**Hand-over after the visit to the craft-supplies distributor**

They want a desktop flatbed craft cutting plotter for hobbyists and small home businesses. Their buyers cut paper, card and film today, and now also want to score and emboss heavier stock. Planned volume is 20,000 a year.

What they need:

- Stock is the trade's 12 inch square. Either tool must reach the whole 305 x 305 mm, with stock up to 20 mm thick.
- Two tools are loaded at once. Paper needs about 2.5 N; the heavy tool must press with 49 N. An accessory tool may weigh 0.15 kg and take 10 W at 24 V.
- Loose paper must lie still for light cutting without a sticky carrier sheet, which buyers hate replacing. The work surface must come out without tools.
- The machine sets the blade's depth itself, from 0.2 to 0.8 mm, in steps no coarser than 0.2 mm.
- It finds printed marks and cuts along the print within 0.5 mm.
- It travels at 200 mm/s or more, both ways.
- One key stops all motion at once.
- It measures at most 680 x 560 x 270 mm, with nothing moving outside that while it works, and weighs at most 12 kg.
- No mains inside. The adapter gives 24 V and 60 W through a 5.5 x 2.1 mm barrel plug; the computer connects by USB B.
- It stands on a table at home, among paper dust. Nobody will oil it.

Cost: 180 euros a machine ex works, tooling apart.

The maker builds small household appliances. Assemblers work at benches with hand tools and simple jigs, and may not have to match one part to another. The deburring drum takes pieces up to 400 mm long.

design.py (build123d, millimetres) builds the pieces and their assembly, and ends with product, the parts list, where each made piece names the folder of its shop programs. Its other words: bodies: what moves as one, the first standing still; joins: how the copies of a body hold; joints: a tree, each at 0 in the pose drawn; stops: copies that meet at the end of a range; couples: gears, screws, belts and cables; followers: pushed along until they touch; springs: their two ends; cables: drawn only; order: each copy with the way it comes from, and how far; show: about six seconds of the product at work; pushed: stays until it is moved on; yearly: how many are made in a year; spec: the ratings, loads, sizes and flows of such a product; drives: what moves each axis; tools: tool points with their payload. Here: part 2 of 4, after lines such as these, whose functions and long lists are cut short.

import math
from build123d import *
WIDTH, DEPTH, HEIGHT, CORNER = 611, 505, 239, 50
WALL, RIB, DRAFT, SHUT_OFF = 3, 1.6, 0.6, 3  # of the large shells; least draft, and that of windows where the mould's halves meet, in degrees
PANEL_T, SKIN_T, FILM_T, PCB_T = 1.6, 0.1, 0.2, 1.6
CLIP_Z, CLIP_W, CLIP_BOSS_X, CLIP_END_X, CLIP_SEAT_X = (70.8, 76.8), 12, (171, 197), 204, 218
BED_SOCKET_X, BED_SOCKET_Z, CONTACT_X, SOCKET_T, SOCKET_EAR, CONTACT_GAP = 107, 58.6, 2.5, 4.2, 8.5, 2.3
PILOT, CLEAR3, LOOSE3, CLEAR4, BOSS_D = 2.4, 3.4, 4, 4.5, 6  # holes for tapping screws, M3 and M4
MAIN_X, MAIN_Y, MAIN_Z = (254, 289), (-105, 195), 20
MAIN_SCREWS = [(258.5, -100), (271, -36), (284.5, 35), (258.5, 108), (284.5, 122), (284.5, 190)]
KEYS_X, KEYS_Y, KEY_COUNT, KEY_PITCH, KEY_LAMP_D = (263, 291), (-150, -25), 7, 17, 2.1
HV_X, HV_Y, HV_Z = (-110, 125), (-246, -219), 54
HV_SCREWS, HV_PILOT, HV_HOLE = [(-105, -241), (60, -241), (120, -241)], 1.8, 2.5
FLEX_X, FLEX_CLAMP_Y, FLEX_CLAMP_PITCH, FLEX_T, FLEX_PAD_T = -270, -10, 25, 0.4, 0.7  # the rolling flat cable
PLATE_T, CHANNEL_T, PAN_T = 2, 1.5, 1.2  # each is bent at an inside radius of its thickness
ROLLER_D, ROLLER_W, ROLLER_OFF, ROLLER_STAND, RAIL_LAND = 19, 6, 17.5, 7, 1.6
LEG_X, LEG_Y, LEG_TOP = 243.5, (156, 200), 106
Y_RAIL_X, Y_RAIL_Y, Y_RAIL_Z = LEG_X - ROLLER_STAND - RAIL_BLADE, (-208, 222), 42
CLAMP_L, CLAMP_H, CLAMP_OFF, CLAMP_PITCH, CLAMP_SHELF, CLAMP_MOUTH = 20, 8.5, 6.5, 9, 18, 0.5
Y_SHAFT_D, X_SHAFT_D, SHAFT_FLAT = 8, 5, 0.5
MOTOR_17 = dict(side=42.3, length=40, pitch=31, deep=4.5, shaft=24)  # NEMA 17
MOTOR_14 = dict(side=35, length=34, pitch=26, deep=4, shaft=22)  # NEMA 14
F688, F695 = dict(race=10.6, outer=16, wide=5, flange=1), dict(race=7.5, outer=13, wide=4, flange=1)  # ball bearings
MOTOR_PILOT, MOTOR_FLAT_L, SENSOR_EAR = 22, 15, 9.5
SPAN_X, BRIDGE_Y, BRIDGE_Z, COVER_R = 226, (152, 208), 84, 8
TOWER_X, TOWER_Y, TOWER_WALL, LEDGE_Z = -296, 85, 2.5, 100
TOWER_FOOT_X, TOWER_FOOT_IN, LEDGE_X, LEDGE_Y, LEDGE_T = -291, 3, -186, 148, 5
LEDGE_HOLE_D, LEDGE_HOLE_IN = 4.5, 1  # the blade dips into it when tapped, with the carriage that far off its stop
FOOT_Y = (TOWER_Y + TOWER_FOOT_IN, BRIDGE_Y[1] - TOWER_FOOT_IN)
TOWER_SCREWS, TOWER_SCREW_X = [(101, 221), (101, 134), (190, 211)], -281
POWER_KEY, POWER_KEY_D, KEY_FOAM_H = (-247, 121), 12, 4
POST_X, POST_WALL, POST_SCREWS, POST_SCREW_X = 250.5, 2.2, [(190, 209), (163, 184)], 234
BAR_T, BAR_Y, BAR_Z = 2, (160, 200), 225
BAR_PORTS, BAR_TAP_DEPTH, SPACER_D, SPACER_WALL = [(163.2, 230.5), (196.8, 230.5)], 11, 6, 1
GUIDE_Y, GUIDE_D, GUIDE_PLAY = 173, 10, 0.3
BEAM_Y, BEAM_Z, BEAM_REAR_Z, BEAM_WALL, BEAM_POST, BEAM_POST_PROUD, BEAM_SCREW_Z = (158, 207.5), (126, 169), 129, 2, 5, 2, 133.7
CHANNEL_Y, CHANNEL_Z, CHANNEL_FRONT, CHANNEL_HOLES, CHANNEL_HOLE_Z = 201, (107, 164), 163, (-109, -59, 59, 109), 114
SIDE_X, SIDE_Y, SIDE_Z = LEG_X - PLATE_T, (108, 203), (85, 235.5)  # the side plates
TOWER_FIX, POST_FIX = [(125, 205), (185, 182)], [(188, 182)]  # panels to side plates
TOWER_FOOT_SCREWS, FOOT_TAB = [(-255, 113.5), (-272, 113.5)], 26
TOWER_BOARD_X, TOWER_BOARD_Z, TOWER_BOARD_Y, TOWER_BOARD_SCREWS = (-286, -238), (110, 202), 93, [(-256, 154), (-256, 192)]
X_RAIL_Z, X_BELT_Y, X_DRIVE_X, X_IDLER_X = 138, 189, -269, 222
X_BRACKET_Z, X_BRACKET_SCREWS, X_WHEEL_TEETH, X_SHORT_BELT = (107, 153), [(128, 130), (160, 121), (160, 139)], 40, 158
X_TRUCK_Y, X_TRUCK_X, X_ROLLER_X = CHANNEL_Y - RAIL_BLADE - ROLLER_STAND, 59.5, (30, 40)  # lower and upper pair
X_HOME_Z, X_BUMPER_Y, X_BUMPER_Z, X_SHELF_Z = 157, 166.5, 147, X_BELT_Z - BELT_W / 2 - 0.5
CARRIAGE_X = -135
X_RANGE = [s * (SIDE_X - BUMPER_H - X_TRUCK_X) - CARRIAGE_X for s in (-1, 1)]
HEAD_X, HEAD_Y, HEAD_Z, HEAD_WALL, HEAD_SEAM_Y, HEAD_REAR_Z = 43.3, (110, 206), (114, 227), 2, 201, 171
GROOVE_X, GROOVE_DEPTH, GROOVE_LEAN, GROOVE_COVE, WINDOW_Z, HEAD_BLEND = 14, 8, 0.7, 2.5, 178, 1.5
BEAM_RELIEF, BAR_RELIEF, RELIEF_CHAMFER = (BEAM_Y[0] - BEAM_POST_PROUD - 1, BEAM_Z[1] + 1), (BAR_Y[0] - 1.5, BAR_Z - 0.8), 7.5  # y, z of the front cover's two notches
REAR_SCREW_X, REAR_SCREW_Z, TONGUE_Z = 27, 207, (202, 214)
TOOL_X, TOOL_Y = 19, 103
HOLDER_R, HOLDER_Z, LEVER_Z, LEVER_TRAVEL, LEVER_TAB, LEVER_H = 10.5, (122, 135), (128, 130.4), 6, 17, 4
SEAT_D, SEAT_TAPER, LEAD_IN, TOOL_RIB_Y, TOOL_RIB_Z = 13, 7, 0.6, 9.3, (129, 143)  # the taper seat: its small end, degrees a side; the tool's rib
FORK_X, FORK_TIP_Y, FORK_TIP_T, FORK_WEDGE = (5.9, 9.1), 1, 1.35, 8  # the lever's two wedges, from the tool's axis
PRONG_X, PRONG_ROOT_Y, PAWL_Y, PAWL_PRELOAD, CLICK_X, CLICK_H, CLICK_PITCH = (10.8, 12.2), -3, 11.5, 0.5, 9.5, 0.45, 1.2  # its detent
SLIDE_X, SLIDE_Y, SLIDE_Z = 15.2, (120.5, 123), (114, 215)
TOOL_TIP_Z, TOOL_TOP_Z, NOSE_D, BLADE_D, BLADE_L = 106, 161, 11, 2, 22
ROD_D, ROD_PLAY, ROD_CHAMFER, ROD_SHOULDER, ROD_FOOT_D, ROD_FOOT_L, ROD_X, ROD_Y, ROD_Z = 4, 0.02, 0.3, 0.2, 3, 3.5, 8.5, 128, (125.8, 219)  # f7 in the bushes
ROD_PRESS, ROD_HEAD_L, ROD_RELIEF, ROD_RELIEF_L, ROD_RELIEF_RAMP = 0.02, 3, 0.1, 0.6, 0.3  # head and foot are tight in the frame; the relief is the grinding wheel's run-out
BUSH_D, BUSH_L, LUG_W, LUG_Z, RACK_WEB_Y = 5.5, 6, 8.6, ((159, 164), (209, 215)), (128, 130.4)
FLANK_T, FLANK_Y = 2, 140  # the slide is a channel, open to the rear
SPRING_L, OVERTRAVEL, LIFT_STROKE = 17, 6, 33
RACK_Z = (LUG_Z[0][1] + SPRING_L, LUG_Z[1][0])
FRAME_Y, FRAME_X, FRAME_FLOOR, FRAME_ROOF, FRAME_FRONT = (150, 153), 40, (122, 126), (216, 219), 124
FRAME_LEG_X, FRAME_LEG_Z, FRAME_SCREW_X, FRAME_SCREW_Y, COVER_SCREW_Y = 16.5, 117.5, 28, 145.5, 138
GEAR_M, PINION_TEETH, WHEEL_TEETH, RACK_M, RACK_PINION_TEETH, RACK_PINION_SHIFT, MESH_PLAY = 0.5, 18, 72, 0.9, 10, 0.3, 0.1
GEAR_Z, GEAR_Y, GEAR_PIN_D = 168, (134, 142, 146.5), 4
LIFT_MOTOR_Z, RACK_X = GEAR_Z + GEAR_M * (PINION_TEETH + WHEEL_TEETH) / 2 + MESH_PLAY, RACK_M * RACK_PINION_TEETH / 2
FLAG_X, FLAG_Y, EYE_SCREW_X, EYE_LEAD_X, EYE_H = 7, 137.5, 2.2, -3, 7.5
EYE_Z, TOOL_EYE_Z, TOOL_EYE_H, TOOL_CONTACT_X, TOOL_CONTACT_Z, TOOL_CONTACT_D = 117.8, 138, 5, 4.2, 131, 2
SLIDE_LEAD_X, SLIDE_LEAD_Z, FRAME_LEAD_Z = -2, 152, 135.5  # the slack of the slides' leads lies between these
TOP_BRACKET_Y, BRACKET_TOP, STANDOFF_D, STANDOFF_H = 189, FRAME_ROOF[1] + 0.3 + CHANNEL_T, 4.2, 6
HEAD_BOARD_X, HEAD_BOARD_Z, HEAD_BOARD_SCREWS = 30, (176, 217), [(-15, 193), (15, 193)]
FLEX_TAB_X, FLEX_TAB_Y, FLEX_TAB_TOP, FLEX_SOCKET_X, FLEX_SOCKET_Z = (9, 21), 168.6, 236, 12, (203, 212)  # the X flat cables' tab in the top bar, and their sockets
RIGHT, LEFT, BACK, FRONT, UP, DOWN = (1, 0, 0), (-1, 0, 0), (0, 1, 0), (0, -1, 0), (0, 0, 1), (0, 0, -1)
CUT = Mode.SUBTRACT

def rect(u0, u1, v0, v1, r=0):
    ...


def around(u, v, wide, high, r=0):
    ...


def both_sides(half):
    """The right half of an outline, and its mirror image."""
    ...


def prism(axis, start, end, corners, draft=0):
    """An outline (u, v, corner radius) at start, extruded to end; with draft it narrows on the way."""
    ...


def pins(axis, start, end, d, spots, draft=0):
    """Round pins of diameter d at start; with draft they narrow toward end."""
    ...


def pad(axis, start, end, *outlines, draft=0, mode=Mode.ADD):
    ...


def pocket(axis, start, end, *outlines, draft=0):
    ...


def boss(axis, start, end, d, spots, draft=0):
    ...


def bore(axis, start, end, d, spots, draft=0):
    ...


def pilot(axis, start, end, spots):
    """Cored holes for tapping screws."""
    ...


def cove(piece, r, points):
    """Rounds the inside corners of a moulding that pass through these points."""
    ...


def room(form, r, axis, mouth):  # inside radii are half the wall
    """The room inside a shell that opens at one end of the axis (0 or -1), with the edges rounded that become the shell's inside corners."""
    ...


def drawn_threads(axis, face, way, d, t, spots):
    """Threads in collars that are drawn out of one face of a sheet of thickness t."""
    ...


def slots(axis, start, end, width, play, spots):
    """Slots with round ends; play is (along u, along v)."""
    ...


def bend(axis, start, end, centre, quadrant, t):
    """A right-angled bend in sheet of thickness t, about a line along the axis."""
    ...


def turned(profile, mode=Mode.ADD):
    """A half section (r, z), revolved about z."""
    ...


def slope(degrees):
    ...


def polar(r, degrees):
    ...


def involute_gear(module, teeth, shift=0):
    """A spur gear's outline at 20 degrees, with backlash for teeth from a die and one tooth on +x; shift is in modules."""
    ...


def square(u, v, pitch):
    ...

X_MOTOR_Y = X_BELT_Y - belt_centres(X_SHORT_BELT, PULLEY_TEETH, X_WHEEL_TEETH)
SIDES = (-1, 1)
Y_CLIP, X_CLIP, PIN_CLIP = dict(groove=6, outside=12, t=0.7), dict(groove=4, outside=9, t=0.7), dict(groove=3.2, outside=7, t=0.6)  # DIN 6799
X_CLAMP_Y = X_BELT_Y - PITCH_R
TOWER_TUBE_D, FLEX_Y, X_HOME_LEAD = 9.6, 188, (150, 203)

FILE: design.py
def make_x_bracket():
    t, (low, high), x = PLATE_T, X_BRACKET_Z, -LEG_X
    y0, y1, rear, edge = X_MOTOR_Y - 22, 171, X_BELT_Y + 12, x - 2 * t
    with BuildPart() as bracket:
        pad("X", x - t, x, rect(y0, y1, low + 2 * t, high - 2 * t))
        for z, s, out in ((low, -1, X_DRIVE_X - 12), (high, 1, X_DRIVE_X - 21.5)):
            bend("Y", y0, y1, (edge, z - 2 * s * t), (1, s), t)
            pad("Z", z, z - s * t, [(edge, y0), (out, y0, 3), (out, rear, 6), (X_DRIVE_X + 12, rear, 6), (X_DRIVE_X + 12, y1 + 6), (edge - 3, y1), (edge, y1)])
        bore("Z", low, high, F695["outer"], [(X_DRIVE_X, X_BELT_Y)])  # seats of bearings F695
        slots("Z", high - t, high, MOTOR_PILOT + 0.3, (0, 2), [(X_DRIVE_X, X_MOTOR_Y)])
        slots("Z", high - t, high, CLEAR3, (0, 2), square(X_DRIVE_X, X_MOTOR_Y, MOTOR_17["pitch"]))
        bore("Z", low, low + t, 7, square(X_DRIVE_X, X_MOTOR_Y, MOTOR_17["pitch"]))
        drawn_threads("X", x - t, -1, 3, t, X_BRACKET_SCREWS)
    return bracket.part


def bar_section():
    """A cap on a box whose floor has a slot for the carriage's guide roller; the flat cables stand on edge inside, and roll from wall to wall."""
    (y0, y1), (b0, b1), under, slot = BRIDGE_Y, BAR_Y, HEIGHT - BAR_T, (GUIDE_D + GUIDE_PLAY) / 2
    (p0, _), (p1, _) = BAR_PORTS
    rear = [(y1, HEIGHT), (y1, under), (b1, under), (b1, BAR_Z), (GUIDE_Y + slot, BAR_Z), (GUIDE_Y + slot, BAR_Z + 2.5), (p1 - 2.6, BAR_Z + 2.5), (p1 - 2.6, under)]
    front = [(p0 + 2.6, under), (p0 + 2.6, BAR_Z + 2.5), (GUIDE_Y - slot, BAR_Z + 2.5), (GUIDE_Y - slot, BAR_Z), (b0, BAR_Z), (b0, under), (y0, under), (y0, HEIGHT)]
    return rear + front


def make_top_bar():
    with BuildPart() as bar:
        pad("X", -SPAN_X, SPAN_X, bar_section())
        for s in SIDES:
            bore("X", s * SPAN_X, s * (SPAN_X - BAR_TAP_DEPTH), 3, BAR_PORTS)
    return bar.part


def make_bar_spacer():
    with BuildPart() as spacer:
        Cylinder(SPACER_D / 2, SIDE_X - SPAN_X, align=(Align.CENTER, Align.CENTER, Align.MIN))
        Hole(SPACER_D / 2 - SPACER_WALL)
    return spacer.part


X_CLAMP_SCREWS = [(s * CLAMP_PITCH / 2, X_CLAMP_Y - CLAMP_OFF) for s in SIDES]
X_ROLLERS = [(s * x, X_RAIL_Z + k * ROLLER_OFF) for x, k in zip(X_ROLLER_X, SIDES) for s in SIDES]
FRAME_LEGS = [(s * FRAME_LEG_X, FRAME_LEG_Z) for s in SIDES]


def make_x_truck():
    t, y, half, root = PLATE_T, X_TRUCK_Y, CLAMP_SHELF / 2, X_SHELF_Z + PLATE_T
    with BuildPart() as truck:
        pad("Y", y - t, y, both_sides([(half, root), (half, root + 2, 1), (half + 2.5, root + 2, 1), (half + 2.5, 112, 1.5), (X_ROLLER_X[0] + 8, 112, 3), (X_ROLLER_X[0] + 8, 131, 3), (X_TRUCK_X, 131, 2), (X_TRUCK_X, 162, 2)]))
        bend("X", -half, half, (y + t, root), (-1, -1), t)
        pad("Z", X_SHELF_Z - t, X_SHELF_Z, [(-half, y + t), (-half, X_CLAMP_Y + 3, 2), (half, X_CLAMP_Y + 3, 2), (half, y + t)])
        bore("Z", X_SHELF_Z - t, X_SHELF_Z, CLEAR3, X_CLAMP_SCREWS)
        slots("Y", y - t, y, 4.2, (0, 1), X_ROLLERS[:2])
        drawn_threads("Y", y - t, -1, 4, t, X_ROLLERS[2:])
        drawn_threads("Y", y, 1, 3, t, FRAME_LEGS)
    return truck.part


# ---------------------------------------------------------------- bridge covers
def tower_form(inset):
    body = prism("X", -SPAN_X, TOWER_X + inset, rect(TOWER_Y + inset, BRIDGE_Y[1] - inset, LEDGE_Z + 0.3 + inset, HEIGHT - inset), DRAFT)
    return body.fillet(COVER_R - inset, body.edges().group_by(Axis.X)[0].filter_by(Axis.Y))


def tower_opening():
    """The cover is open over the foot."""
    return prism("X", -SPAN_X, TOWER_X + 12, rect(TOWER_Y + TOWER_WALL + 1, BRIDGE_Y[1] - TOWER_WALL - 1, LEDGE_Z - 5, LEDGE_Z + 8), SHUT_OFF)


def make_tower_cover():
    w = TOWER_WALL
    with BuildPart() as cover:
        add(tower_form(0))
        fillet([e for e in cover.edges() if e.bounding_box().size.Y < 2 and e.center().X < -SPAN_X - 1], 1.2)
        add(room(tower_form(w), w / 2, Axis.X, -1), mode=CUT)
        add(tower_opening(), mode=CUT)
        boss("X", TOWER_X + w, TOWER_SCREW_X, BOSS_D + 0.4, TOWER_SCREWS, 1)
        pilot("X", TOWER_SCREW_X, TOWER_X + w, TOWER_SCREWS)
        add(power_key_ring(TOWER_Y - 1), mode=CUT)
    return cover.part


def power_key_ring(start):
    return pins("Y", start, TOWER_Y + 0.7, POWER_KEY_D, [POWER_KEY])[0] - pins("Y", start, TOWER_Y + 0.7, POWER_KEY_D - 2.4, [POWER_KEY])[0]


def beam_notch():
    return rect(CHANNEL_FRONT - 1.5, BRIDGE_Y[1], CHANNEL_Z[0] - 0.5, CHANNEL_Z[1] + 1)


def tower_tubes(inset):
    return pins("X", -SPAN_X, TOWER_SCREW_X + inset, TOWER_TUBE_D + 0.4 - 2 * inset, TOWER_SCREWS, DRAFT)


def make_tower_panel():
    x0, x1, gap = -SPAN_X, -SPAN_X - TOWER_WALL, TOWER_WALL + 0.3
    y0, y1, top, low = TOWER_Y + gap, BRIDGE_Y[1] - gap, HEIGHT - gap, LEDGE_Z + 0.3
    with BuildPart() as panel:
        pad("X", x0, x1, [(y0, low + 3, 1), (y0 + 1.5, low + 3), (y0 + 1.5, low), (BRIDGE_Y[0], low), (BRIDGE_Y[0], BRIDGE_Z), (y1 - 2.6, BRIDGE_Z), (y1 - 2.6, low + 3), (y1, low + 3, 1), (y1, top, 1), (y0, top, 1)])
        pocket("X", x0, x1, beam_notch(), rect(GUIDE_Y, FLEX_Y + 4.5, BAR_Z + 2, HEIGHT))
        add(tower_tubes(0))
        add(tower_tubes(1.6), mode=CUT)
        bore("X", x0, TOWER_X, CLEAR3, TOWER_SCREWS)
        boss("X", x1, -SIDE_X, BOSS_D + 0.4, TOWER_FIX, 1)
        pilot("X", -SIDE_X, x1, TOWER_FIX)
        bore("X", x0, x1, SPACER_D + 0.2, BAR_PORTS)
    return panel.part


def tower_foot_form(inset):
    return prism("Z", BRIDGE_Z, LEDGE_Z - inset, rect(TOWER_FOOT_X + inset, -SPAN_X - inset, FOOT_Y[0] + inset, FOOT_Y[1] - inset, 0 if inset else 2.5), DRAFT)


def ledge_form(inset, root=-SPAN_X - 8):
    """The ledge on which a self-setting blade taps."""
    x, y0, y1 = LEDGE_X - inset, FOOT_Y[0] + 0.2 + inset, LEDGE_Y - inset
    ledge = prism("Z", LEDGE_Z - LEDGE_T, LEDGE_Z - inset, [(root, y0), (x, y0, 10 - inset), (x, y1, 10 - inset), (root, y1)], 2)
    return ledge if inset else ledge.fillet(1.5, ledge.edges().group_by(Axis.Z)[-1])


def leg_ways():
    """Through the foot's top and inner wall, for the leg and the tower panel; the sides lean for the mould's shut-off."""
    lean = (LEDGE_Z - BRIDGE_Z) * slope(SHUT_OFF)
    front, ways = BRIDGE_Y[0] - 0.3 - lean, ((-LEG_X - 6.3, LEG_Y[1] + 0.2), (-SPAN_X - TOWER_WALL - 0.3, FOOT_Y[1] - 2.2))
    return [prism("Z", BRIDGE_Z, LEDGE_Z, rect(x - lean, 0, front, rear + lean), SHUT_OFF) for x, rear in ways]


def make_tower_foot():
    w, face = 2, -SPAN_X + 0.2
    with BuildPart() as foot:
        add([tower_foot_form(0), ledge_form(0)])
        pad("Z", LEDGE_Z - LEDGE_T, BRIDGE_Z, rect(-SPAN_X - 1, face, FOOT_Y[0] + 1, BRIDGE_Y[0]), draft=DRAFT)  # under the ledge the wall's draft runs the other way
        add([room(form, w / 2, Axis.Z, 0) for form in (tower_foot_form(w), ledge_form(w, face))] + leg_ways(), mode=CUT)
        pad("Z", LEDGE_Z - w + 0.5, BRIDGE_Z, *[rect(x - 1.8, x - 0.2, LEG_Y[1] + 0.3, FOOT_Y[1] - 1) for x in (-LEG_X, -SIDE_X + 3)], draft=DRAFT)  # bear on the leg
        pocket("Z", LEDGE_Z - w, LEDGE_Z, around(FLEX_X + 2, TOWER_BOARD_Y + 5, 34, 4, 1))  # for the flat cable
        pad("Z", LEDGE_Z - w, LEDGE_Z - LEDGE_T, *[rect(-SPAN_X - 1, LEDGE_X - 2, y - 0.7, y + 0.7) for y in range(94, 143, 6)], draft=1)  # ribs under the ledge
        pad("Z", LEDGE_Z - w, LEDGE_Z - 10, *[rect(TOWER_FOOT_X + 1, -SPAN_X - 1, y - 0.7, y + 0.7) for y in (TOWER_FOOT_SCREWS[0][1], 130)], draft=DRAFT)
        boss("Z", LEDGE_Z - w, LEDGE_Z - 10, BOSS_D, TOWER_FOOT_SCREWS, 1)
        pilot("Z", LEDGE_Z, LEDGE_Z - 10, TOWER_FOOT_SCREWS)
        bore("Z", LEDGE_Z, LEDGE_Z - w, LEDGE_HOLE_D, [(CARRIAGE_X + X_RANGE[0] + LEDGE_HOLE_IN - TOOL_X, TOOL_Y)])  # takes the blade's tip
    return foot.part


def post_form(inset):
    body = prism("X", SPAN_X, POST_X - inset, rect(BRIDGE_Y[0] + inset, BRIDGE_Y[1] - inset, BRIDGE_Z - 3 - 2 * inset, HEIGHT - inset), DRAFT)
    return body.fillet(COVER_R - inset, body.edges().group_by(Axis.X)[-1].sort_by(Axis.Z)[-1:])


def under_post():  # the cover's lower edge is the parting line, and leans 3 degrees for the mould's shut-off
    middle, reach = (SPAN_X + POST_X) / 2, 50
    return prism("Y", BRIDGE_Y[0] - reach, BRIDGE_Y[1] + reach, [(middle - reach, 0), *[(middle + s * reach, BRIDGE_Z + s * reach * slope(SHUT_OFF)) for s in SIDES], (middle + reach, 0)])


def make_post_cover():
    inner = POST_X - POST_WALL
    with BuildPart() as cover:
        add(post_form(0))
        fillet([e for e in cover.edges() if e.bounding_box().size.Y < 2 and e.center().X > SPAN_X + 1 and e.center().Z > BRIDGE_Z + 1], 1.2)
        add([room(post_form(POST_WALL), POST_WALL / 2, Axis.X, 0), under_post()], mode=CUT)
        boss("X", inner, POST_SCREW_X, BOSS_D + 0.4, POST_SCREWS, DRAFT)
        pilot("X", POST_SCREW_X, inner, POST_SCREWS)
    return cover.part


def post_tubes(inset):
    return pins("X", SPAN_X, POST_SCREW_X - inset, TOWER_TUBE_D - 2 * inset, POST_SCREWS, DRAFT)


def make_post_panel():
    x0, x1, gap = SPAN_X, SPAN_X + POST_WALL, POST_WALL + 0.3
    with BuildPart() as panel:
        pad("X", x0, x1, rect(BRIDGE_Y[0] + gap, BRIDGE_Y[1] - gap, BRIDGE_Z, HEIGHT - gap, 1))
        pocket("X", x0, x1, beam_notch())
        pad("X", x1, SIDE_X, rect(BRIDGE_Y[0] + 4, BRIDGE_Y[0] + 5.6, BRIDGE_Z + 3, CHANNEL_Z[1] + 10), draft=DRAFT)  # bears on the side plate
        add(post_tubes(0))
        add(post_tubes(1.6), mode=CUT)
        bore("X", x0, POST_X, CLEAR3, POST_SCREWS)
        boss("X", x1, SIDE_X, BOSS_D + 0.4, POST_FIX, 1)
        pilot("X", SIDE_X, x1, POST_FIX)
        bore("X", x0, x1, SPACER_D + 0.2, BAR_PORTS)
    return panel.part


def beam_form(inset, length):
    (y0, y1), top, low = BEAM_Y, BEAM_Z[1] - inset, CHANNEL_Z[0] + 1
    lean = math.tan(math.radians(DRAFT))
    return prism("X", -length, length, [(y0 + inset - (BEAM_Z[0] - low) * lean, low), (y1 - inset + (BEAM_REAR_Z - low) * lean, low),
                                        (y1 - inset - (top - BEAM_REAR_Z) * lean, top, 2.5 - inset), (y0 + inset + (top - BEAM_Z[0]) * lean, top, COVER_R - inset)])


def beam_screw_recess(start, end, wide):
    """Open downward; its sides lean for the mould's shut-off."""
    half = lambda z: wide / 2 + (BEAM_SCREW_Z - z) * slope(SHUT_OFF)
    low, top = BEAM_REAR_Z - 1, BEAM_SCREW_Z + wide / 2
    return prism("Y", start, end, both_sides([(half(low), low), (half(top), top, wide / 2 - 0.1)]))


def beam_opening():  # its ends lean 3 degrees for the mould's shut-off
    """The carriage reaches in here."""
    x = SPAN_X - BEAM_POST
    return prism("Z", CHANNEL_Z[0], BEAM_Z[0], rect(-x, x, BRIDGE_Y[0] - 30, GUIDE_Y + 2), SHUT_OFF)


def make_beam_cover():
    x, under, web, low = SPAN_X - 0.3, BEAM_Z[1] - BEAM_WALL, CHANNEL_Y + CHANNEL_T, CHANNEL_Z[0]
    with BuildPart() as cover:
        add(beam_form(0, x))
        pad("Z", low + 1, BEAM_Z[1] - COVER_R, *[rect(s * (x - BEAM_POST + 0.5), s * x, BEAM_Y[0] - BEAM_POST_PROUD, BEAM_Y[0] + 1.5) for s in SIDES], draft=DRAFT)  # end posts
        add(beam_form(BEAM_WALL, x), mode=CUT)
        add(beam_opening(), mode=CUT)
        pocket("Z", low, BEAM_REAR_Z, rect(-WIDTH, WIDTH, GUIDE_Y, WIDTH))
        for u in (-190, -110, -40, 40, 110, 190):  # ribs that sit on the channel
            pad("Z", under + 0.5, CHANNEL_Z[1], rect(u - 0.65, u + 0.65, CHANNEL_Y - 14, BEAM_Y[1] - 1), draft=DRAFT)
            pad("Z", under + 0.5, CHANNEL_Z[1] - 6, rect(u - 0.65, u + 0.65, CHANNEL_Y - 18, CHANNEL_Y - 15.2), draft=DRAFT)
        pad("Z", under + 0.5, BEAM_REAR_Z, rect(-6, 6, web, BEAM_Y[1] - 1), draft=DRAFT)
        add(beam_screw_recess(web + 2.5, BEAM_Y[1] + 1, 7.6), mode=CUT)
        add(beam_screw_recess(web - 1, BEAM_Y[1], CLEAR3), mode=CUT)
    return cover.part


# ---------------------------------------------------------------- carriage
TOOLS = [s * TOOL_X for s in SIDES]
RODS = [(x + s * ROD_X, ROD_Y) for x in TOOLS for s in SIDES]
FRAME_SCREWS = [(s * FRAME_SCREW_X, FRAME_SCREW_Y) for s in SIDES]
LIFT_HOME_SCREWS = [(x + FLAG_X - SENSOR_EAR, FLAG_Y) for x in TOOLS]
LIFT_MOTOR_SCREWS = [p for x in TOOLS for p in square(x, LIFT_MOTOR_Z, MOTOR_14["pitch"])]
REAR_SCREWS = [(s * REAR_SCREW_X, REAR_SCREW_Z) for s in SIDES]
FRAME_LEADS = [(0, 211.5)] + [(x + SLIDE_LEAD_X, FRAME_LEAD_Z) for x in TOOLS]


def frame_roof_holes(top, stock=0):
    """The rods' seats are reamed, under a lead-in; stock is what the mould leaves in them."""
    roof = FRAME_ROOF[1]
    rods = pins("Z", top, FRAME_ROOF[0] - 0.5, ROD_D - stock, RODS) + pins("Z", roof + 0.4, roof - 0.6, ROD_D + 1.5, RODS, 45)
    return rods + pins("Z", top, roof + 0.4, ROD_D + 1.5, RODS) + pins("Z", top, FRAME_ROOF[0] - 0.5, CLEAR3, LIFT_HOME_SCREWS) + pins("Z", top, roof - 9.5, PILOT, FRAME_SCREWS)


def frame_floor_holes(low, stock=0):
    return pins("Z", low, FRAME_FLOOR[1] + 0.5, ROD_FOOT_D - stock, RODS) + pins("Z", low, FRAME_FLOOR[1] + 2, PILOT, [(0, COVER_SCREW_Y)])


def frame_legs(inset):
    return pins("Y", FRAME_Y[0], X_TRUCK_Y - PLATE_T - 1.5 * inset, 10.6 - 2 * inset, FRAME_LEGS, DRAFT)


def frame_boss_core():
    """Hollows the front cover's boss from behind."""
    return prism("Y", FRAME_Y[1], COVER_SCREW_Y + 3.5, rect(-1.7, 1.7, HEAD_Z[0] + HEAD_WALL + 1.8, FRAME_FLOOR[0] + 1.5), 1)


def make_carriage_frame(stock=0):
    (y0, y1), x, (f0, f1), (r0, r1) = FRAME_Y, FRAME_X, FRAME_FLOOR, FRAME_ROOF
    gears = [(u, GEAR_Z) for u in TOOLS]
    with BuildPart() as frame:
        pad("Y", y0, y1, both_sides([(23, 112, 3), (23, f0 - 1.5), (34, f0 - 1.5), (x, f1 + 2), (x, r0 - 3), (34, r1 + 0.3)]))
        pad("Y", y0, FRAME_FRONT, rect(-33.5, 33.5, f0, f1), rect(-33.5, 33.5, r0 - 0.3, r1 + 0.3), draft=DRAFT)
        pad("Y", y0, FRAME_FRONT + 4, *[rect(s * (x - 2.2), s * x, f1 + 2, r0 - 3) for s in SIDES], draft=DRAFT)
        cove(frame, 1.2, [(s * (x - 2.2), y0, GEAR_Z) for s in SIDES] + [(0, y0, z) for z in (f0, f1, r0 - 0.3)])
        pad("Y", y0, FRAME_SCREW_Y - 3.5, *[rect(u - 2.9, u + 2.9, r1 - 11, r0 + 1) for u, _ in FRAME_SCREWS], draft=DRAFT)
        pad("Y", y0, COVER_SCREW_Y - 3.5, rect(-3.2, 3.2, HEAD_Z[0] + HEAD_WALL - 0.04, f0 + 1), draft=DRAFT)
        add(frame_boss_core(), mode=CUT)
        add(frame_legs(0))
        add(frame_legs(2), mode=CUT)
        bore("Y", y0, X_TRUCK_Y, CLEAR3, FRAME_LEGS + LIFT_MOTOR_SCREWS)
        bore("Y", y0, y1, MOTOR_PILOT + 0.1, [(u, LIFT_MOTOR_Z) for u in TOOLS])
        bore("Y", y0, y1, 4.5, FRAME_LEADS)
        boss("Y", y0, GEAR_Y[2] + 0.3, 8, gears)
        boss("Y", y1, y1 + 3, 8, gears)
        bore("Y", GEAR_Y[2], y1 + 3, GEAR_PIN_D - stock, gears)
        pocket("Y", FRAME_FRONT, FLANK_Y + 3, *[around(u, sum(FRAME_FLOOR) / 2, 10.8, 6) for u in TOOLS], draft=DRAFT)  # pass the slides' ribs, screws and leads
        pocket("Y", FRAME_FRONT, FLANK_Y + 1, *[around(u + s * (SLIDE_X - FLANK_T / 2), sum(FRAME_FLOOR) / 2, FLANK_T + 1, 6) for u in TOOLS for s in SIDES], draft=DRAFT)  # pass their flanks
        pad("Y", y0, FLAG_Y + 3.1, *[around(u + FLAG_X + end, r0 - 1, 1.6, 3) for u in TOOLS for end in (-11.5, 4)], draft=DRAFT)  # square the home sensors
        add(frame_roof_holes(r1 + 1, stock) + frame_floor_holes(HEAD_Z[0], stock), mode=CUT)
    return frame.part


def make_top_bracket():
    """A tab is bent up from it into the top bar; the X flat cables are taped to the tab's back."""
    t, z, y, x = CHANNEL_T, BRACKET_TOP - CHANNEL_T, TOP_BRACKET_Y, 33
    (a, b), root, slit = FLEX_TAB_X, FLEX_TAB_Y + 2 * t, 2.5
    with BuildPart() as bracket:
        pad("Z", z, z + t, [(-x, y - t), (-x, FRAME_FRONT, 3), (x, FRAME_FRONT, 3), (x, y - t)])
        bend("X", -x, x, (y - t, z - t), (1, 1), t)
        pad("Y", y, y + t, [(-x, z - t), (-x, 186, 3), (x, 186, 3), (x, z - t)])
        pocket("Z", z, z + t, rect(a - slit, b + slit, root - (FLEX_TAB_TOP - z) - slit - 0.3, root, 1))
        bend("X", a, b, (root, z + 2 * t), (-1, -1), t)
        pad("Y", FLEX_TAB_Y, FLEX_TAB_Y + t, [(a, z + 2 * t), (a, FLEX_TAB_TOP, 2), (b, FLEX_TAB_TOP, 2), (b, z + 2 * t)])
        bore("Z", z, z + t, CLEAR3, FRAME_SCREWS)
        bore("Z", z, z + t, 6.5, LIFT_HOME_SCREWS)
        bore("Z", z, z + t, STANDOFF_D, [(0, GUIDE_Y)])
        bore("Y", y, y + t, STANDOFF_D, HEAD_BOARD_SCREWS)
        drawn_threads("Y", y, -1, 3, t, REAR_SCREWS)
    return bracket.part


def seat_r(z):
    return SEAT_D / 2 + (z - HOLDER_Z[0]) * slope(SEAT_TAPER)

def fork_z(y):
    """The underside of the lever's wedges, and the ledges of the tool that they press on."""
    return LEVER_Z[1] - FORK_TIP_T - (FORK_TIP_Y - y) * slope(FORK_WEDGE)


def holder_seat():
    """The tool's taper seat with its lead-in, a flared notch for the tool's rib, and a row of notches for each pawl of the lever."""
    top, mouth, y = HOLDER_Z[1] + 0.4, HOLDER_Z[1] - LEAD_IN, TOOL_Y + PAWL_Y
    seat = pins("Z", top, HOLDER_Z[0] - 0.4, 2 * seat_r(top), [(0, TOOL_Y)], SEAT_TAPER) + pins("Z", top, mouth - 0.5, 2 * (seat_r(mouth) + top - mouth), [(0, TOOL_Y)], 45)
    notch = prism("Z", top, TOOL_RIB_Z[0] - 1, rect(-2.3, 2.3, TOOL_Y + 5, TOOL_Y + TOOL_RIB_Y + 1.4), 8)
    land = (CLICK_PITCH - 2 * CLICK_H) / 4
    clicks = [(CLICK_X + h, y + k * CLICK_PITCH + u) for k in range(-round(LEVER_TRAVEL / CLICK_PITCH), 2) for h, u in ((CLICK_H, -land - CLICK_H), (0, -land), (0, land), (CLICK_H, land + CLICK_H))]
    outline = [(HOLDER_R + 1, clicks[0][1] - 0.1), (CLICK_X + CLICK_H + 0.1, clicks[0][1] - 0.1), *clicks[1:], (HOLDER_R + 1, clicks[-1][1])]
    return seat + [notch] + [prism("Z", top, LEVER_Z[1] - LEVER_H + 0.5, [(s * u, v) for u, v in outline], DRAFT) for s in SIDES]


def holder_cores():
    """Hollow the holder from behind, and form the holes for a powered tool's contacts."""
    floor, (h0, h1) = TOOL_Y + TOOL_RIB_Y + 2.4, HOLDER_Z
    pockets = [prism("Y", SLIDE_Y[1], floor, rect(s * 0.9, s * (CLICK_X - 1.7), h0 + 2.3, h1 - 2.1), DRAFT) for s in SIDES]
    pockets += [prism("Y", floor + 1, TOOL_Y + 8.8, rect(s * 3, s * (CLICK_X - 1.8), h0 + 2.4, TOOL_CONTACT_Z - 2.6), DRAFT) for s in SIDES]
    return pockets + pins("Y", floor, TOOL_Y + 4, TOOL_CONTACT_D, [(s * TOOL_CONTACT_X, TOOL_CONTACT_Z) for s in SIDES])


def lug_bores(start, end, d):
    return pins("Z", start, end, d, [(s * ROD_X, ROD_Y) for s in SIDES])


EYE_HOLES = [(x, z) for z in (EYE_Z, TOOL_EYE_Z) for x in (EYE_SCREW_X, EYE_LEAD_X)]


def make_tool_holder(stock=0):
    """The slide with its holder; x is taken from the tool's axis. Its lugs are reamed for bushes."""
    (y0, y1), (h0, h1), r, rear = SLIDE_Y, HOLDER_Z, HOLDER_R, ROD_Y + LUG_W / 2
    with BuildPart() as holder:
        pad("Y", y1, y0, rect(-SLIDE_X, SLIDE_X, *SLIDE_Z, 1))
        pad("Y", y0, TOOL_Y - r, rect(-r - 0.2, r + 0.2, h0 - 0.2, h1 + 0.2), draft=DRAFT)
        fillet(holder.edges().group_by(Axis.Y)[0].sort_by(Axis.X)[::3], r - 0.3)
        pad("Y", y1, FLANK_Y, *[rect(s * (SLIDE_X - FLANK_T), s * SLIDE_X, h0, SLIDE_Z[1] - 1) for s in SIDES], draft=DRAFT)  # against the tool's force
        cove(holder, FLANK_T / 2, [(s * (SLIDE_X - FLANK_T), y1, RACK_Z[0]) for s in SIDES])
        for low, high in LUG_Z:
            pad("Y", y1, rear - 0.1, *[rect(s * (ROD_X - LUG_W / 2), s * (SLIDE_X - 1), low - 0.05, high + 0.05) for s in SIDES], draft=DRAFT)
            add(lug_bores(low - 1, high + 1, BUSH_D - stock), mode=CUT)
        pad("Y", y1, rear - 0.8, rect(-1, 1, TOOL_EYE_Z + 6, RACK_Z[0] - OVERTRAVEL + 0.05), draft=DRAFT)  # ends the rack's overtravel
        pad("Y", y1, rear - 0.8, rect(-4.8, -3.3, SLIDE_LEAD_Z - 5, SLIDE_LEAD_Z), draft=DRAFT)  # the leads are wedged between this and the rib
        add(holder_seat() + holder_cores(), mode=CUT)
        pocket("Y", TOOL_Y - r - 1, TOOL_Y + FORK_TIP_Y + 2, rect(-r - 2, r + 2, LEVER_Z[0] - 0.3, LEVER_Z[1] + 0.14), draft=DRAFT)
        bore("Y", y0, y1, CLEAR3, EYE_HOLES)  # screws and leads of the sensors under and over the holder
    return holder.part


def make_lock_lever():
    """Pushed back, its fork wedges the tool down into the taper seat. Its prongs spring into the holder's notches, and are drawn slack."""
    (z0, z1), (f0, f1), (p0, p1), tab, tip = LEVER_Z, FORK_X, PRONG_X, 6, CLICK_X - PAWL_PRELOAD
    top, low, end = z1 + 0.8, z1 + 0.8 - LEVER_H, PAWL_Y + 0.55
    yoke = [(tab, -LEVER_TAB, tab - 1), (tab, -11.4), (p1, -7, 3), (p1, PRONG_ROOT_Y), (f1, PRONG_ROOT_Y), (f1, FORK_TIP_Y), (f0 + 0.5, FORK_TIP_Y), (f0, FORK_TIP_Y - 0.8), (f0, -9, 3)]
    prong = [(p0, PRONG_ROOT_Y - 2), (p1, PRONG_ROOT_Y - 2), (p1, end), (tip + 0.5, end), (tip, PAWL_Y + 0.05), (tip, PAWL_Y - 0.05), (tip + 0.5, PAWL_Y - 0.55), (p0, PAWL_Y - 0.55)]
    with BuildPart() as lever:
        pad("Z", z0, z1, both_sides(yoke))
        pocket("X", -f1, f1, [(-7.5, fork_z(-7.5)), (FORK_TIP_Y + 1, fork_z(FORK_TIP_Y + 1)), (FORK_TIP_Y + 1, z0 - 1), (-7.5, z0 - 1)])
        pad("Z", low, top, *[[(s * u, v) for u, v in prong] for s in SIDES])
        pad("Z", z1, z0 + LEVER_H, both_sides([(tab, -LEVER_TAB, tab - 1), (tab, -11.4), (tab - 1.5, -11.4), (tab - 1.5, 1.5 - LEVER_TAB, tab - 2.5)]))  # rim for a fingertip
    return lever.part


RACK_Y = ROD_Y + LUG_W / 2 + 0.3  # the back of its body


def rack_groove():
    """Passes the end of the motor's shaft."""
    return prism("Y", RACK_Y, RACK_WEB_Y[1], rect(-3.7, 3.7, RACK_Z[0] - 1, RACK_Z[1] + 1), 5)


def make_rack(stock=0):
    """Its bores are reamed for bushes."""
    (z0, z1), pitch, face, datum = RACK_Z, math.pi * RACK_M, GEAR_Y[1] - 0.8, RACK_X + RACK_PINION_SHIFT * RACK_M
    tip, root, back, count = datum - RACK_M, datum + 1.25 * RACK_M, datum + 4.3, math.ceil(LIFT_STROKE / pitch) + 1
    wide = lambda x: pitch / 4 + 0.09 + (datum - x) * slope(20)
    gaps = [[(tip - 0.1, z - wide(tip - 0.1)), (root, z - wide(root)), (root, z + wide(root)), (tip - 0.1, z + wide(tip - 0.1))] for z in (GEAR_Z + k * pitch for k in range(-1, count))]
    top = GEAR_Z + count * pitch
    with BuildPart() as rack:
        pad("Y", RACK_Y, SLIDE_Y[1] + 0.4, *[rect(s * (ROD_X - LUG_W / 2), s * (ROD_X + LUG_W / 2), z0 - 0.05, z1 + 0.05) for s in SIDES], draft=DRAFT)
        pocket("X", -SLIDE_X, SLIDE_X, [(SLIDE_Y[1], z0 - 0.2), (SLIDE_Y[1] + 1.6, z0 - 0.2), (SLIDE_Y[1], z0 + 1.4)])  # leads in over the springs
        pad("Y", RACK_Y, RACK_WEB_Y[0], rect(-ROD_X, ROD_X, z0, z1), draft=DRAFT)
        add(rack_groove(), mode=CUT)
        pad("Y", RACK_Y, face, rect(tip, back, GEAR_Z - 2 * pitch, top), draft=DRAFT)
        pocket("Y", face, GEAR_Y[0] - 0.5, *gaps, draft=DRAFT)
        pad("Y", RACK_Y, face - 1, rect(FLAG_X - 1, FLAG_X + 1, top - 1, top + 5.5), draft=DRAFT)  # flag for the home sensor
        add(lug_bores(z0 - 1, z1 + 1, BUSH_D - stock), mode=CUT)
    return rack.part


def make_lift_gear():
    """Its pores hold the oil for its pin."""
    pinion, wheel = GEAR_Y[1] - GEAR_Y[0], GEAR_Y[2] - GEAR_Y[1]
    with BuildPart() as gear:
        extrude(involute_gear(GEAR_M, WHEEL_TEETH), amount=wheel, dir=UP)
        extrude(involute_gear(RACK_M, RACK_PINION_TEETH, RACK_PINION_SHIFT).moved(Location((0, 0, wheel))), amount=pinion, dir=UP)
        Hole(GEAR_PIN_D / 2)
    return gear.part


PINION_L = 4


def make_motor_pinion():
    with BuildPart() as pinion:
        extrude(involute_gear(GEAR_M, PINION_TEETH), amount=PINION_L, dir=UP)
        with BuildSketch():
            Circle(X_SHAFT_D / 2 + 0.03)
            with Locations((X_SHAFT_D - SHAFT_FLAT + 0.03, 0)):
                Rectangle(X_SHAFT_D, X_SHAFT_D, mode=CUT)
        extrude(amount=PINION_L, mode=CUT)
    return pinion.part


GEAR_PIN_GRIP = FRAME_Y[1] + 3 - GEAR_Y[0] + 0.2  # from its head to the groove of its E-clip
GEAR_PIN_L, GEAR_PIN_R, GEAR_PIN_GROOVE = GEAR_PIN_GRIP + 1.8, GEAR_PIN_D / 2 - 0.03, (-GEAR_PIN_GRIP - PIN_CLIP["t"] - 0.1, -GEAR_PIN_GRIP)


def gear_pin_section(stock=0):
    r = GEAR_PIN_R + stock
    return [(0, 1.3), (3.2, 1.3), (3.5, 1), (3.5, 0), (r, 0), (r, 0.5 + stock - GEAR_PIN_L), (GEAR_PIN_R - 0.3, -GEAR_PIN_L), (0, -GEAR_PIN_L)]


def make_gear_pin(stock=0):
    """Case-hardened and ground, as the journal of an oil-filled sintered bore."""
    with BuildPart() as pin:
        turned(gear_pin_section(stock))
        turned([p[:2] for p in rect(PIN_CLIP["groove"] / 2, GEAR_PIN_D, *GEAR_PIN_GROOVE)], CUT)
    return pin.part


def make_lift_rod():
    """Head and foot are pressed into the frame. Its shoulder, at z = 0, stands on the frame's floor, and the top bracket shuts it in."""
    r, head, foot, c, length = (ROD_D - ROD_PLAY) / 2, (ROD_D + ROD_PRESS) / 2, (ROD_FOOT_D + ROD_PRESS) / 2, ROD_CHAMFER, ROD_Z[1] - ROD_Z[0]
    with BuildPart() as rod:
        turned([(0, -ROD_FOOT_L), (foot - c, -ROD_FOOT_L), (foot, c - ROD_FOOT_L), (foot, -ROD_RELIEF_L - ROD_RELIEF_RAMP), (foot - ROD_RELIEF, -ROD_RELIEF_L), (foot - ROD_RELIEF, 0),
                (r - ROD_SHOULDER, 0), (r, ROD_SHOULDER), (r, length - ROD_HEAD_L), (head, length - ROD_HEAD_L), (head, length - c), (head - c, length), (0, length)])
    return rod.part


LIGHT_SPRING, STRONG_SPRING = dict(outer=6.8, wire=0.5, length=SPRING_L), dict(outer=7.6, wire=1, length=SPRING_L)  # each stands on the end of a bush
CLIP_SPRING = dict(outer=4.6, wire=0.45, length=CLIP_SEAT_X - CLIP_END_X)


def coil(outer, wire, length):
    with BuildPart() as spring:
        Cylinder(outer / 2, length, align=(Align.CENTER, Align.CENTER, Align.MIN))
        Hole(outer / 2 - wire)
    return spring.part


def make_light_spring():  # a pair gives 0.5 N/mm
    return coil(**LIGHT_SPRING)


def make_strong_spring():  # a pair gives 10 N/mm
    return coil(**STRONG_SPRING)


def make_clip_spring():
    return coil(**CLIP_SPRING)


def head_form(inset):
    """The carriage's front cover as one solid, with a groove for each tool."""
    body = prism("Y", HEAD_SEAM_Y, HEAD_Y[0] + inset, rect(-HEAD_X + inset, HEAD_X - inset, HEAD_Z[0] - 0.6 + inset, HEAD_Z[1] + 0.6 - inset, COVER_R + 0.6 - inset), DRAFT)
    half, front, floor, r = GROOVE_X + inset, HEAD_Y[0] - 1 + inset, HEAD_Y[0] + GROOVE_DEPTH + inset, GROOVE_COVE + inset
    body = body.cut(*[prism("Z", HEAD_Z[0] - 5, HEAD_Z[1] + 5, [(x - half - 0.15, front), (x + half + 0.15, front), (x + half - GROOVE_LEAN, floor, r), (x - half + GROOVE_LEAN, floor, r)]) for x in TOOLS])
    return body if inset else body.fillet(HEAD_BLEND, body.edges().group_by(Axis.Y)[0])


def head_windows():
    """Through these the slides go down; the strip between them ends behind the cover's screw."""
    floor, low, high = HEAD_Y[0] + GROOVE_DEPTH, HEAD_Z[0] - 10, HEAD_Z[0] + 5
    windows = [prism("Y", HEAD_SEAM_Y, floor + HEAD_WALL, rect(x - SLIDE_X - 1.3, x + SLIDE_X + 1.3, low, high), DRAFT) for x in TOOLS]
    return windows + [prism("Y", HEAD_SEAM_Y, COVER_SCREW_Y + 6, rect(-8, 8, low, high))]


def front_cover_reliefs():  # their long edges lean 3 degrees for the mould's shut-off
    """Open toward the rear: round the beam and under the top bar."""
    reach, (y0, z0), (y1, z1), rear = 2 * HEAD_X, BEAM_RELIEF, BAR_RELIEF, HEAD_Y[1]
    return [prism("X", -reach, reach, [(y0, 0), (y0, z0 - RELIEF_CHAMFER), (y0 + RELIEF_CHAMFER, z0), (rear, z0 + (rear - y0 - RELIEF_CHAMFER) * slope(SHUT_OFF)), (rear, 0)]),
            prism("X", -reach, reach, [(y1, HEIGHT + reach), (y1, z1), (rear, z1 - (rear - y1) * slope(SHUT_OFF)), (rear, HEIGHT + reach)])]


def make_front_cover():
    floor = HEAD_Y[0] + GROOVE_DEPTH
    with BuildPart() as cover:
        add(head_form(0))
        add(room(head_form(HEAD_WALL), HEAD_WALL / 2, Axis.Y, -1), mode=CUT)
        pocket("Y", floor - GROOVE_COVE, floor + HEAD_WALL + 0.1, *[rect(x - GROOVE_X + GROOVE_LEAN, x + GROOVE_X - GROOVE_LEAN, HEAD_Z[0] - 5, WINDOW_Z) for x in TOOLS])
        add(head_windows() + front_cover_reliefs(), mode=CUT)
        pad("Y", floor + HEAD_WALL, floor + 14, *[rect(s * 8.2, s * 9.8, BRACKET_TOP - 0.1, HEAD_Z[1] - 1.4) for s in SIDES], draft=1.5)  # hang it on the top bracket
        pad("Y", HEAD_SEAM_Y, HEAD_SEAM_Y + 2.6, *[rect(s * (HEAD_X - HEAD_WALL), s * (HEAD_X - 1.1), *TONGUE_Z) for s in SIDES])  # tongues in the rear cover
        bore("Z", HEAD_Z[0] - 2, HEAD_Z[0] + 4, CLEAR3, [(0, COVER_SCREW_Y)])
    return cover.part


def rear_form(inset):
    x, z0, z1, r = HEAD_X - inset, HEAD_REAR_Z + 0.5 + inset, HEAD_Z[1] + 0.6 - inset, COVER_R + 0.6 - inset
    return prism("Y", HEAD_SEAM_Y, HEAD_Y[1] - inset, [(-x, z0), (x, z0), (x, z1, r), (-x, z1, r)], 1)


def rear_cups(inset):
    return pins("Y", HEAD_Y[1], TOP_BRACKET_Y + CHANNEL_T + inset, 12.6 - 2 * inset, REAR_SCREWS, 1)


def make_rear_cover():
    x = HEAD_X - HEAD_WALL - 0.2
    with BuildPart() as cover:
        add(rear_form(0))
        fillet(cover.edges().group_by(Axis.Y)[-1], 1)
        add(rear_form(HEAD_WALL), mode=CUT)
        pad("Y", HEAD_Y[1] - 1, HEAD_SEAM_Y - 3, *[rect(s * (x - 1.4), s * x, 180, 196) for s in SIDES], draft=DRAFT)  # locate the front cover
        pad("Y", HEAD_Y[1] - 1, HEAD_SEAM_Y, *[rect(s * (x - 1), s * (x + 1), 180.2, 195.8) for s in SIDES], draft=DRAFT)
        pocket("Y", HEAD_SEAM_Y, HEAD_SEAM_Y + 2.9, *[rect(s * x, s * (HEAD_X - 1), TONGUE_Z[0] - 0.2, TONGUE_Z[1] + 0.2) for s in SIDES])
        add(rear_cups(0))
        add(rear_cups(1.8), mode=CUT)
        bore("Y", HEAD_Y[1], HEAD_Y[1] - 1, 10.2, REAR_SCREWS, 45)
        bore("Y", TOP_BRACKET_Y, HEAD_Y[1], CLEAR3, REAR_SCREWS)
    return cover.part


# ---------------------------------------------------------------- blade cartridge, about its own axis
# The blade stands still and the nose is set back from its tip. Each tap on the ledge lifts the depth ring against the cap's teeth and drops it
# one notch further on the shell's, whose floors rise by 0.1: ten depths from 0.1 to 1 mm, and round again. It is drawn at the first.
CAP_D, REBATE_Y, SLIT_Z, SCALE_H = 17, -0.5, (146, 147.5), 3  # the ring's lug shows in the slit, over the scale
DEPTHS, DEPTH_STEP, CROWN_R, NOTCH_W, NOTCH_FLAT, NOTCH_H, POINTER_W, POINTER_H, TAP_STROKE = 10, 0.1, (5.6, 6.95), 1.55, 0.3, (2, 1.4), 1.2, 3.4, 3.4
SPIGOT_D, SPIGOT_Z, SKIRT_Z, SHELL_FLOOR, SHELL_TOP, GLUE_GAP = 7.2, 112, 122.5, (126.3, 128), 151, 0.03
LOWER_SWIVEL, UPPER_SWIVEL, MAGNET_D, MAGNET_H = dict(race=3.2, outer=5, wide=2.5, flange=0.6), dict(race=2.6, outer=4, wide=2, flange=0), 3, 3
NOSE_LEG_W, NOSE_LEG_Y, PLUNGER_H, RING_FLOOR_T, CAP_TOP_T = 2.6, (3.8, 5.05), (2, 3.5, 3.8), 1.4, 2.5
NOTCH_TURN, MAGNET_Z = 180 / DEPTHS, TOOL_TIP_Z + BLADE_L
FIRST_NOTCH, NOTCH_Z, SWIVEL_TOP, POST_TOP = 180 + NOTCH_TURN / 2 + 5, SLIT_Z[0] - NOTCH_H[0], MAGNET_Z - 0.5, MAGNET_Z + MAGNET_H + 1.2
RING_Z, SHELL_PARTING = POST_TOP + PLUNGER_H[2], HOLDER_Z[1] + 0.5
TAP_SPRING = dict(outer=7, wire=0.6, length=TOOL_TOP_Z - CAP_TOP_T - RING_Z - RING_FLOOR_T)


def notch(angle, floor, mouth, reach):
    """A ratchet notch in a crown: a wall at that angle, a short floor, and a ramp behind it."""
    past = mouth + math.copysign(0.2, mouth - floor)
    cutter = prism("X", CROWN_R[0] - 0.5, CAP_D, [(0, past), (0, floor), (-NOTCH_FLAT, floor), (-NOTCH_W, mouth), (-NOTCH_W, past)])
    return Rot(0, 0, angle) * (cutter & pins("Z", floor, past, 2 * reach, [(0, 0)])[0])


def shell_ledge(s):
    """A slot in the taper for one wedge of the lock lever."""
    return prism("X", s * (FORK_X[0] - 0.1), s * CAP_D, [(-7, fork_z(-7)), (7, fork_z(7)), (7, LEVER_Z[1] + 0.4), (-7, LEVER_Z[1] + 0.4)])


def make_blade_shell():
    """Bearings and magnet go in from below, each against a shoulder; the blade's thrust presses the magnet on its own."""
    s, (inner, outer), wide = SPIGOT_D / 2, CROWN_R, seat_r(SHELL_PARTING)
    a, b, m = (d / 2 + GLUE_GAP for d in (LOWER_SWIVEL["outer"], UPPER_SWIVEL["outer"], MAGNET_D))
    (f0, f1), rib0, well, seats = SHELL_FLOOR, TOOL_RIB_Z[0], FORK_X[0] - 1.2, (SPIGOT_Z + LOWER_SWIVEL["wide"], SWIVEL_TOP - UPPER_SWIVEL["wide"])
    with BuildPart() as shell:
        turned([(a, SPIGOT_Z), (s - 0.18, SPIGOT_Z), (s, f0), (NOSE_D / 2 + 0.11, f0), (NOSE_D / 2 + 0.18, SKIRT_Z), (seat_r(SKIRT_Z), SKIRT_Z), (wide, SHELL_PARTING), (wide - 0.25, SHELL_TOP),
                (outer + 0.07, SHELL_TOP), (outer, SLIT_Z[0]), (inner, SLIT_Z[0]), (inner - 0.2, POST_TOP), (well + 0.08, POST_TOP), (well, f1), (m + 1.5, f1), (m + 1.4, POST_TOP), (0, POST_TOP),
                (0, MAGNET_Z + MAGNET_H), (m, MAGNET_Z + MAGNET_H), (m, MAGNET_Z + 0.5), (m + 0.1, SWIVEL_TOP), (b, SWIVEL_TOP), (b, seats[1]), (a - 0.15, seats[0] + 0.3), (a, seats[0])])
        for end in TOOL_RIB_Z:  # the rib finds the holder's notch, and its length tells the tool's kind
            pad("Z", SHELL_PARTING, end, rect(-1, 1, outer + 0.3, TOOL_RIB_Y), draft=DRAFT)
        pocket("Y", seat_r(rib0) - 0.05, CAP_D, *[[(k * 0.3, rib0 - 0.1), (k * 1.1, rib0 - 0.1), (k * 1.1, rib0 + 1.4)] for k in SIDES])
        pocket("Z", SHELL_TOP, SLIT_Z[0], rect(-CAP_D, CAP_D, -CAP_D, -0.25), draft=DRAFT)
        add([notch(FIRST_NOTCH + k * NOTCH_TURN, NOTCH_Z + k % DEPTHS * DEPTH_STEP, SLIT_Z[0], outer - 0.03) for k in range(2 * DEPTHS)], mode=CUT)
        with BuildSketch(Plane.XY.offset(SLIT_Z[0])):  # the depth scale
            with PolarLocations(wide, DEPTHS, start_angle=180 + NOTCH_TURN / 2, angular_range=180):
                Rectangle(0.6, 0.5)
        extrude(amount=-SCALE_H, mode=CUT)
        pocket("Z", POST_TOP, f0, *[rect(-NOSE_LEG_W / 2 - 0.2, NOSE_LEG_W / 2 + 0.2, k * (s - 0.05), k * (NOSE_LEG_Y[1] + 0.18)) for k in SIDES], draft=DRAFT)
        add([shell_ledge(k) for k in SIDES], mode=CUT)
    return shell.part


NOSE_TOP = SHELL_FLOOR[0] - TAP_STROKE


def make_blade_nose():
    """It slides on the shell's spigot, and its two legs reach through the shell's floor to the plunger."""
    n, low, floor = NOSE_D / 2, TOOL_TIP_Z + DEPTH_STEP, SPIGOT_Z - LOWER_SWIVEL["flange"] - TAP_STROKE - 0.3
    with BuildPart() as nose:
        turned([(1.3, low), (n - 2, low), (n - 0.15, low + 3), (n, NOSE_TOP), (NOSE_LEG_Y[0], NOSE_TOP), (NOSE_LEG_Y[0] - 0.15, floor), (1.3, floor - 0.6)])
        pad("Z", NOSE_TOP, POST_TOP + PLUNGER_H[0], *[rect(-NOSE_LEG_W / 2, NOSE_LEG_W / 2, s * NOSE_LEG_Y[0], s * NOSE_LEG_Y[1]) for s in SIDES], draft=DRAFT)
    return nose.part


PLUNGER_FLAT_X = CROWN_R[0] - 1


def make_tap_plunger():
    """Glued between the ends of the nose's legs, it keeps the nose in; the depth ring turns on its pip."""
    (legs, disc, pip), hub, r = (POST_TOP + h for h in PLUNGER_H), NOSE_LEG_Y[0] + 0.1 - GLUE_GAP, CROWN_R[0] - 0.35
    with BuildPart() as plunger:
        turned([(1.8, POST_TOP), (hub - 0.3, POST_TOP), (hub, POST_TOP + 0.3), (hub, legs), (r, legs), (r, disc), (1.5, disc), (1.2, pip), (0, pip), (0, legs), (1.7, legs)])
        pocket("Z", legs, disc, rect(PLUNGER_FLAT_X, 2 * r, -r, r))  # a flat keeps the gate's vestige off the shell
    return plunger.part


def make_depth_ring():
    """A cup for the spring, with two lugs that stand in the shell's notches; the front one is the pointer."""
    r, top, bore_r, wall = CROWN_R[0] - 0.2, NOTCH_Z + POINTER_H, TAP_SPRING["outer"] / 2 + 0.3, -0.03
    rise = [h * (POINTER_W - 0.25) / (NOTCH_W - NOTCH_FLAT) for h in NOTCH_H]
    lug = prism("X", r - 0.5, CROWN_R[1] - 0.25, [(wall, NOTCH_Z), (wall, top), (-0.25, top), (-POINTER_W, top - rise[1]), (-POINTER_W, NOTCH_Z + rise[0]), (-0.25, NOTCH_Z)])
    with BuildPart() as ring:
        turned([(0, RING_Z), (r - 0.5, RING_Z), (r - 0.1, RING_Z + 0.4), (r, SLIT_Z[0]), (r, top), (bore_r + 0.4, top), (bore_r + 0.1, top - 0.5), (bore_r, RING_Z + RING_FLOOR_T), (0, RING_Z + RING_FLOOR_T)])
        add([Rot(0, 0, FIRST_NOTCH + turn) * lug for turn in (0, 180)])
    return ring.part


def make_tap_spring():  # 4.5 N as fitted, more than holder 1 presses with
    return coil(**TAP_SPRING)


def cap_rebate():
    """Takes the rear half of the shell's wall, which centres and clocks the cap; its ends lean for the mould's shut-off."""
    return prism("Z", SLIT_Z[1], SHELL_TOP, rect(-CAP_D, CAP_D, REBATE_Y, CAP_D), SHUT_OFF) - pins("Z", SHELL_TOP, SLIT_Z[1], 2 * (CROWN_R[1] + 0.05 - GLUE_GAP), [(0, 0)], DRAFT)[0]


def make_blade_cap():
    """Its notches stand half a pitch ahead of the shell's."""
    r, (inner, outer), floor, ceiling = CAP_D / 2, CROWN_R, NOTCH_Z + POINTER_H + TAP_STROKE + 0.05, TOOL_TOP_Z - CAP_TOP_T
    mouth, spigot = floor - NOTCH_H[1], TAP_SPRING["outer"] / 2 - TAP_SPRING["wire"] - 0.15
    with BuildPart() as cap:
        turned([(outer + 0.05, SLIT_Z[1]), (r, SLIT_Z[1]), (r - 0.2, TOOL_TOP_Z - 1), (r - 1.2, TOOL_TOP_Z), (0, TOOL_TOP_Z), (0, ceiling), (spigot - 1.1, ceiling), (spigot - 1.05, ceiling - 2.5),
                (spigot - 0.1, ceiling - 2.5), (spigot, ceiling), (inner - 0.1, ceiling), (inner, mouth), (outer + 0.05, mouth)])
        add(cap_rebate(), mode=CUT)
        add([notch(FIRST_NOTCH + (k + 0.5) * NOTCH_TURN, floor, mouth, outer + 0.05) for k in range(2 * DEPTHS)], mode=CUT)
    return cap.part


BLADE_ANGLE, BLADE_BEVEL, BLADE_PLAY, PIVOT_L, PIVOT_ANGLE = 45, 20, 0.01, 0.3, 66


def make_blade():
    """A carbide plotter blade as sold, along x from its tip, which trails the axis by the pin's radius."""
    r = (BLADE_D - BLADE_PLAY) / 2
    edge = Plane((0, -r, 0), x_dir=(*polar(1, 90 - BLADE_ANGLE), 0), z_dir=UP)
    with BuildPart() as blade:
        boss("X", 0, BLADE_L - PIVOT_L, 2 * r, [(0, 0)])
        boss("X", BLADE_L - PIVOT_L, BLADE_L, 2 * r, [(0, 0)], PIVOT_ANGLE)  # turns on the magnet
        for s in SIDES:
            with BuildSketch(Plane(edge.origin, x_dir=-edge.y_dir, z_dir=-edge.x_dir)):
                Polygon((-5, 0), (0, 0), polar(8, s * BLADE_BEVEL), (-5, s * 5), align=None)
            extrude(amount=10, both=True, mode=CUT)
    return blade.part


# ---------------------------------------------------------------- bare boards
def bare_board(outline, holes=(), d=3.2):
    with BuildPart() as board:
        pad("Z", 0, PCB_T, outline)
        if holes:
            bore("Z", 0, PCB_T, d, holes)
    return board.part


MAIN_OUTLINE, KEYS_OUTLINE, HV_OUTLINE = rect(*MAIN_X, *MAIN_Y, 1), rect(*KEYS_X, *KEYS_Y, 1), rect(*HV_X, *HV_Y, 1)
TOWER_OUTLINE, TOWER_HOLES = rect(-TOWER_BOARD_X[1], -TOWER_BOARD_X[0], *TOWER_BOARD_Z, 1), [(-x, z) for x, z in TOWER_BOARD_SCREWS]
HEAD_OUTLINE = both_sides([(HEAD_BOARD_X, HEAD_BOARD_Z[0], 1), (HEAD_BOARD_X, 199.5, 1), (19.8, 199.5, 1), (19.8, HEAD_BOARD_Z[1], 1)])


def make_main_board():
    return bare_board(MAIN_OUTLINE, MAIN_SCREWS)


KEY_SPOTS = [(KEYS_X[1] - 9, sum(KEYS_Y) / 2 + (k - (KEY_COUNT - 1) / 2) * KEY_PITCH) for k in range(KEY_COUNT)]


def make_key_board():
    """Each key's lamp shines through a hole in its touch pad."""
    with BuildPart() as board:
        add(bare_board(KEYS_OUTLINE))
        bore("Z", 0, PCB_T, KEY_LAMP_D, KEY_SPOTS)
    return board.part


PLUG_Y, PLUG_TAILS = Y_RAIL_Y[0] - CHANNEL_T - SOCKET_T - CONTACT_GAP, (-6, -8.54)
PLUG_HOLE, PLUG_BODY = 1, ((-9, -11), (9, 0))  # two corners of the contact block, from the middle of its face


def make_high_voltage_board():
    with BuildPart() as board:
        add(bare_board(HV_OUTLINE, HV_SCREWS, HV_HOLE))
        bore("Z", 0, PCB_T, PLUG_HOLE, [(BED_SOCKET_X + s * CONTACT_X, PLUG_Y + y) for s in SIDES for y in PLUG_TAILS])
    return board.part


def make_tower_board():
    return bare_board(TOWER_OUTLINE, TOWER_HOLES)


def make_carriage_board():
    return bare_board(HEAD_OUTLINE, HEAD_BOARD_SCREWS)


# ---------------------------------------------------------------- bought parts
def ring(inner, outer, low, high):
    with BuildPart() as part:
        turned([p[:2] for p in rect(inner / 2, outer / 2, low, high)])
    return part.part


def cross_recess(d, top):
    pocket("Z", top, top - 0.45 * d, around(0, 0, d, 0.22 * d), around(0, 0, 0.22 * d, d))


def make_screw(d, length):
    """ISO 7045 pan head."""
    head, high = {3: (5.6, 2.4), 4: (8, 3.1)}[d]
    with BuildPart() as screw:
        turned([(0, -length), (0.38 * d, -length), (d / 2, 0.12 * d - length), (d / 2, 0), (head / 2, 0), (head / 2, 0.45 * high), (0.3 * head, high), (0, high)])
        cross_recess(d, high)
    return screw.part
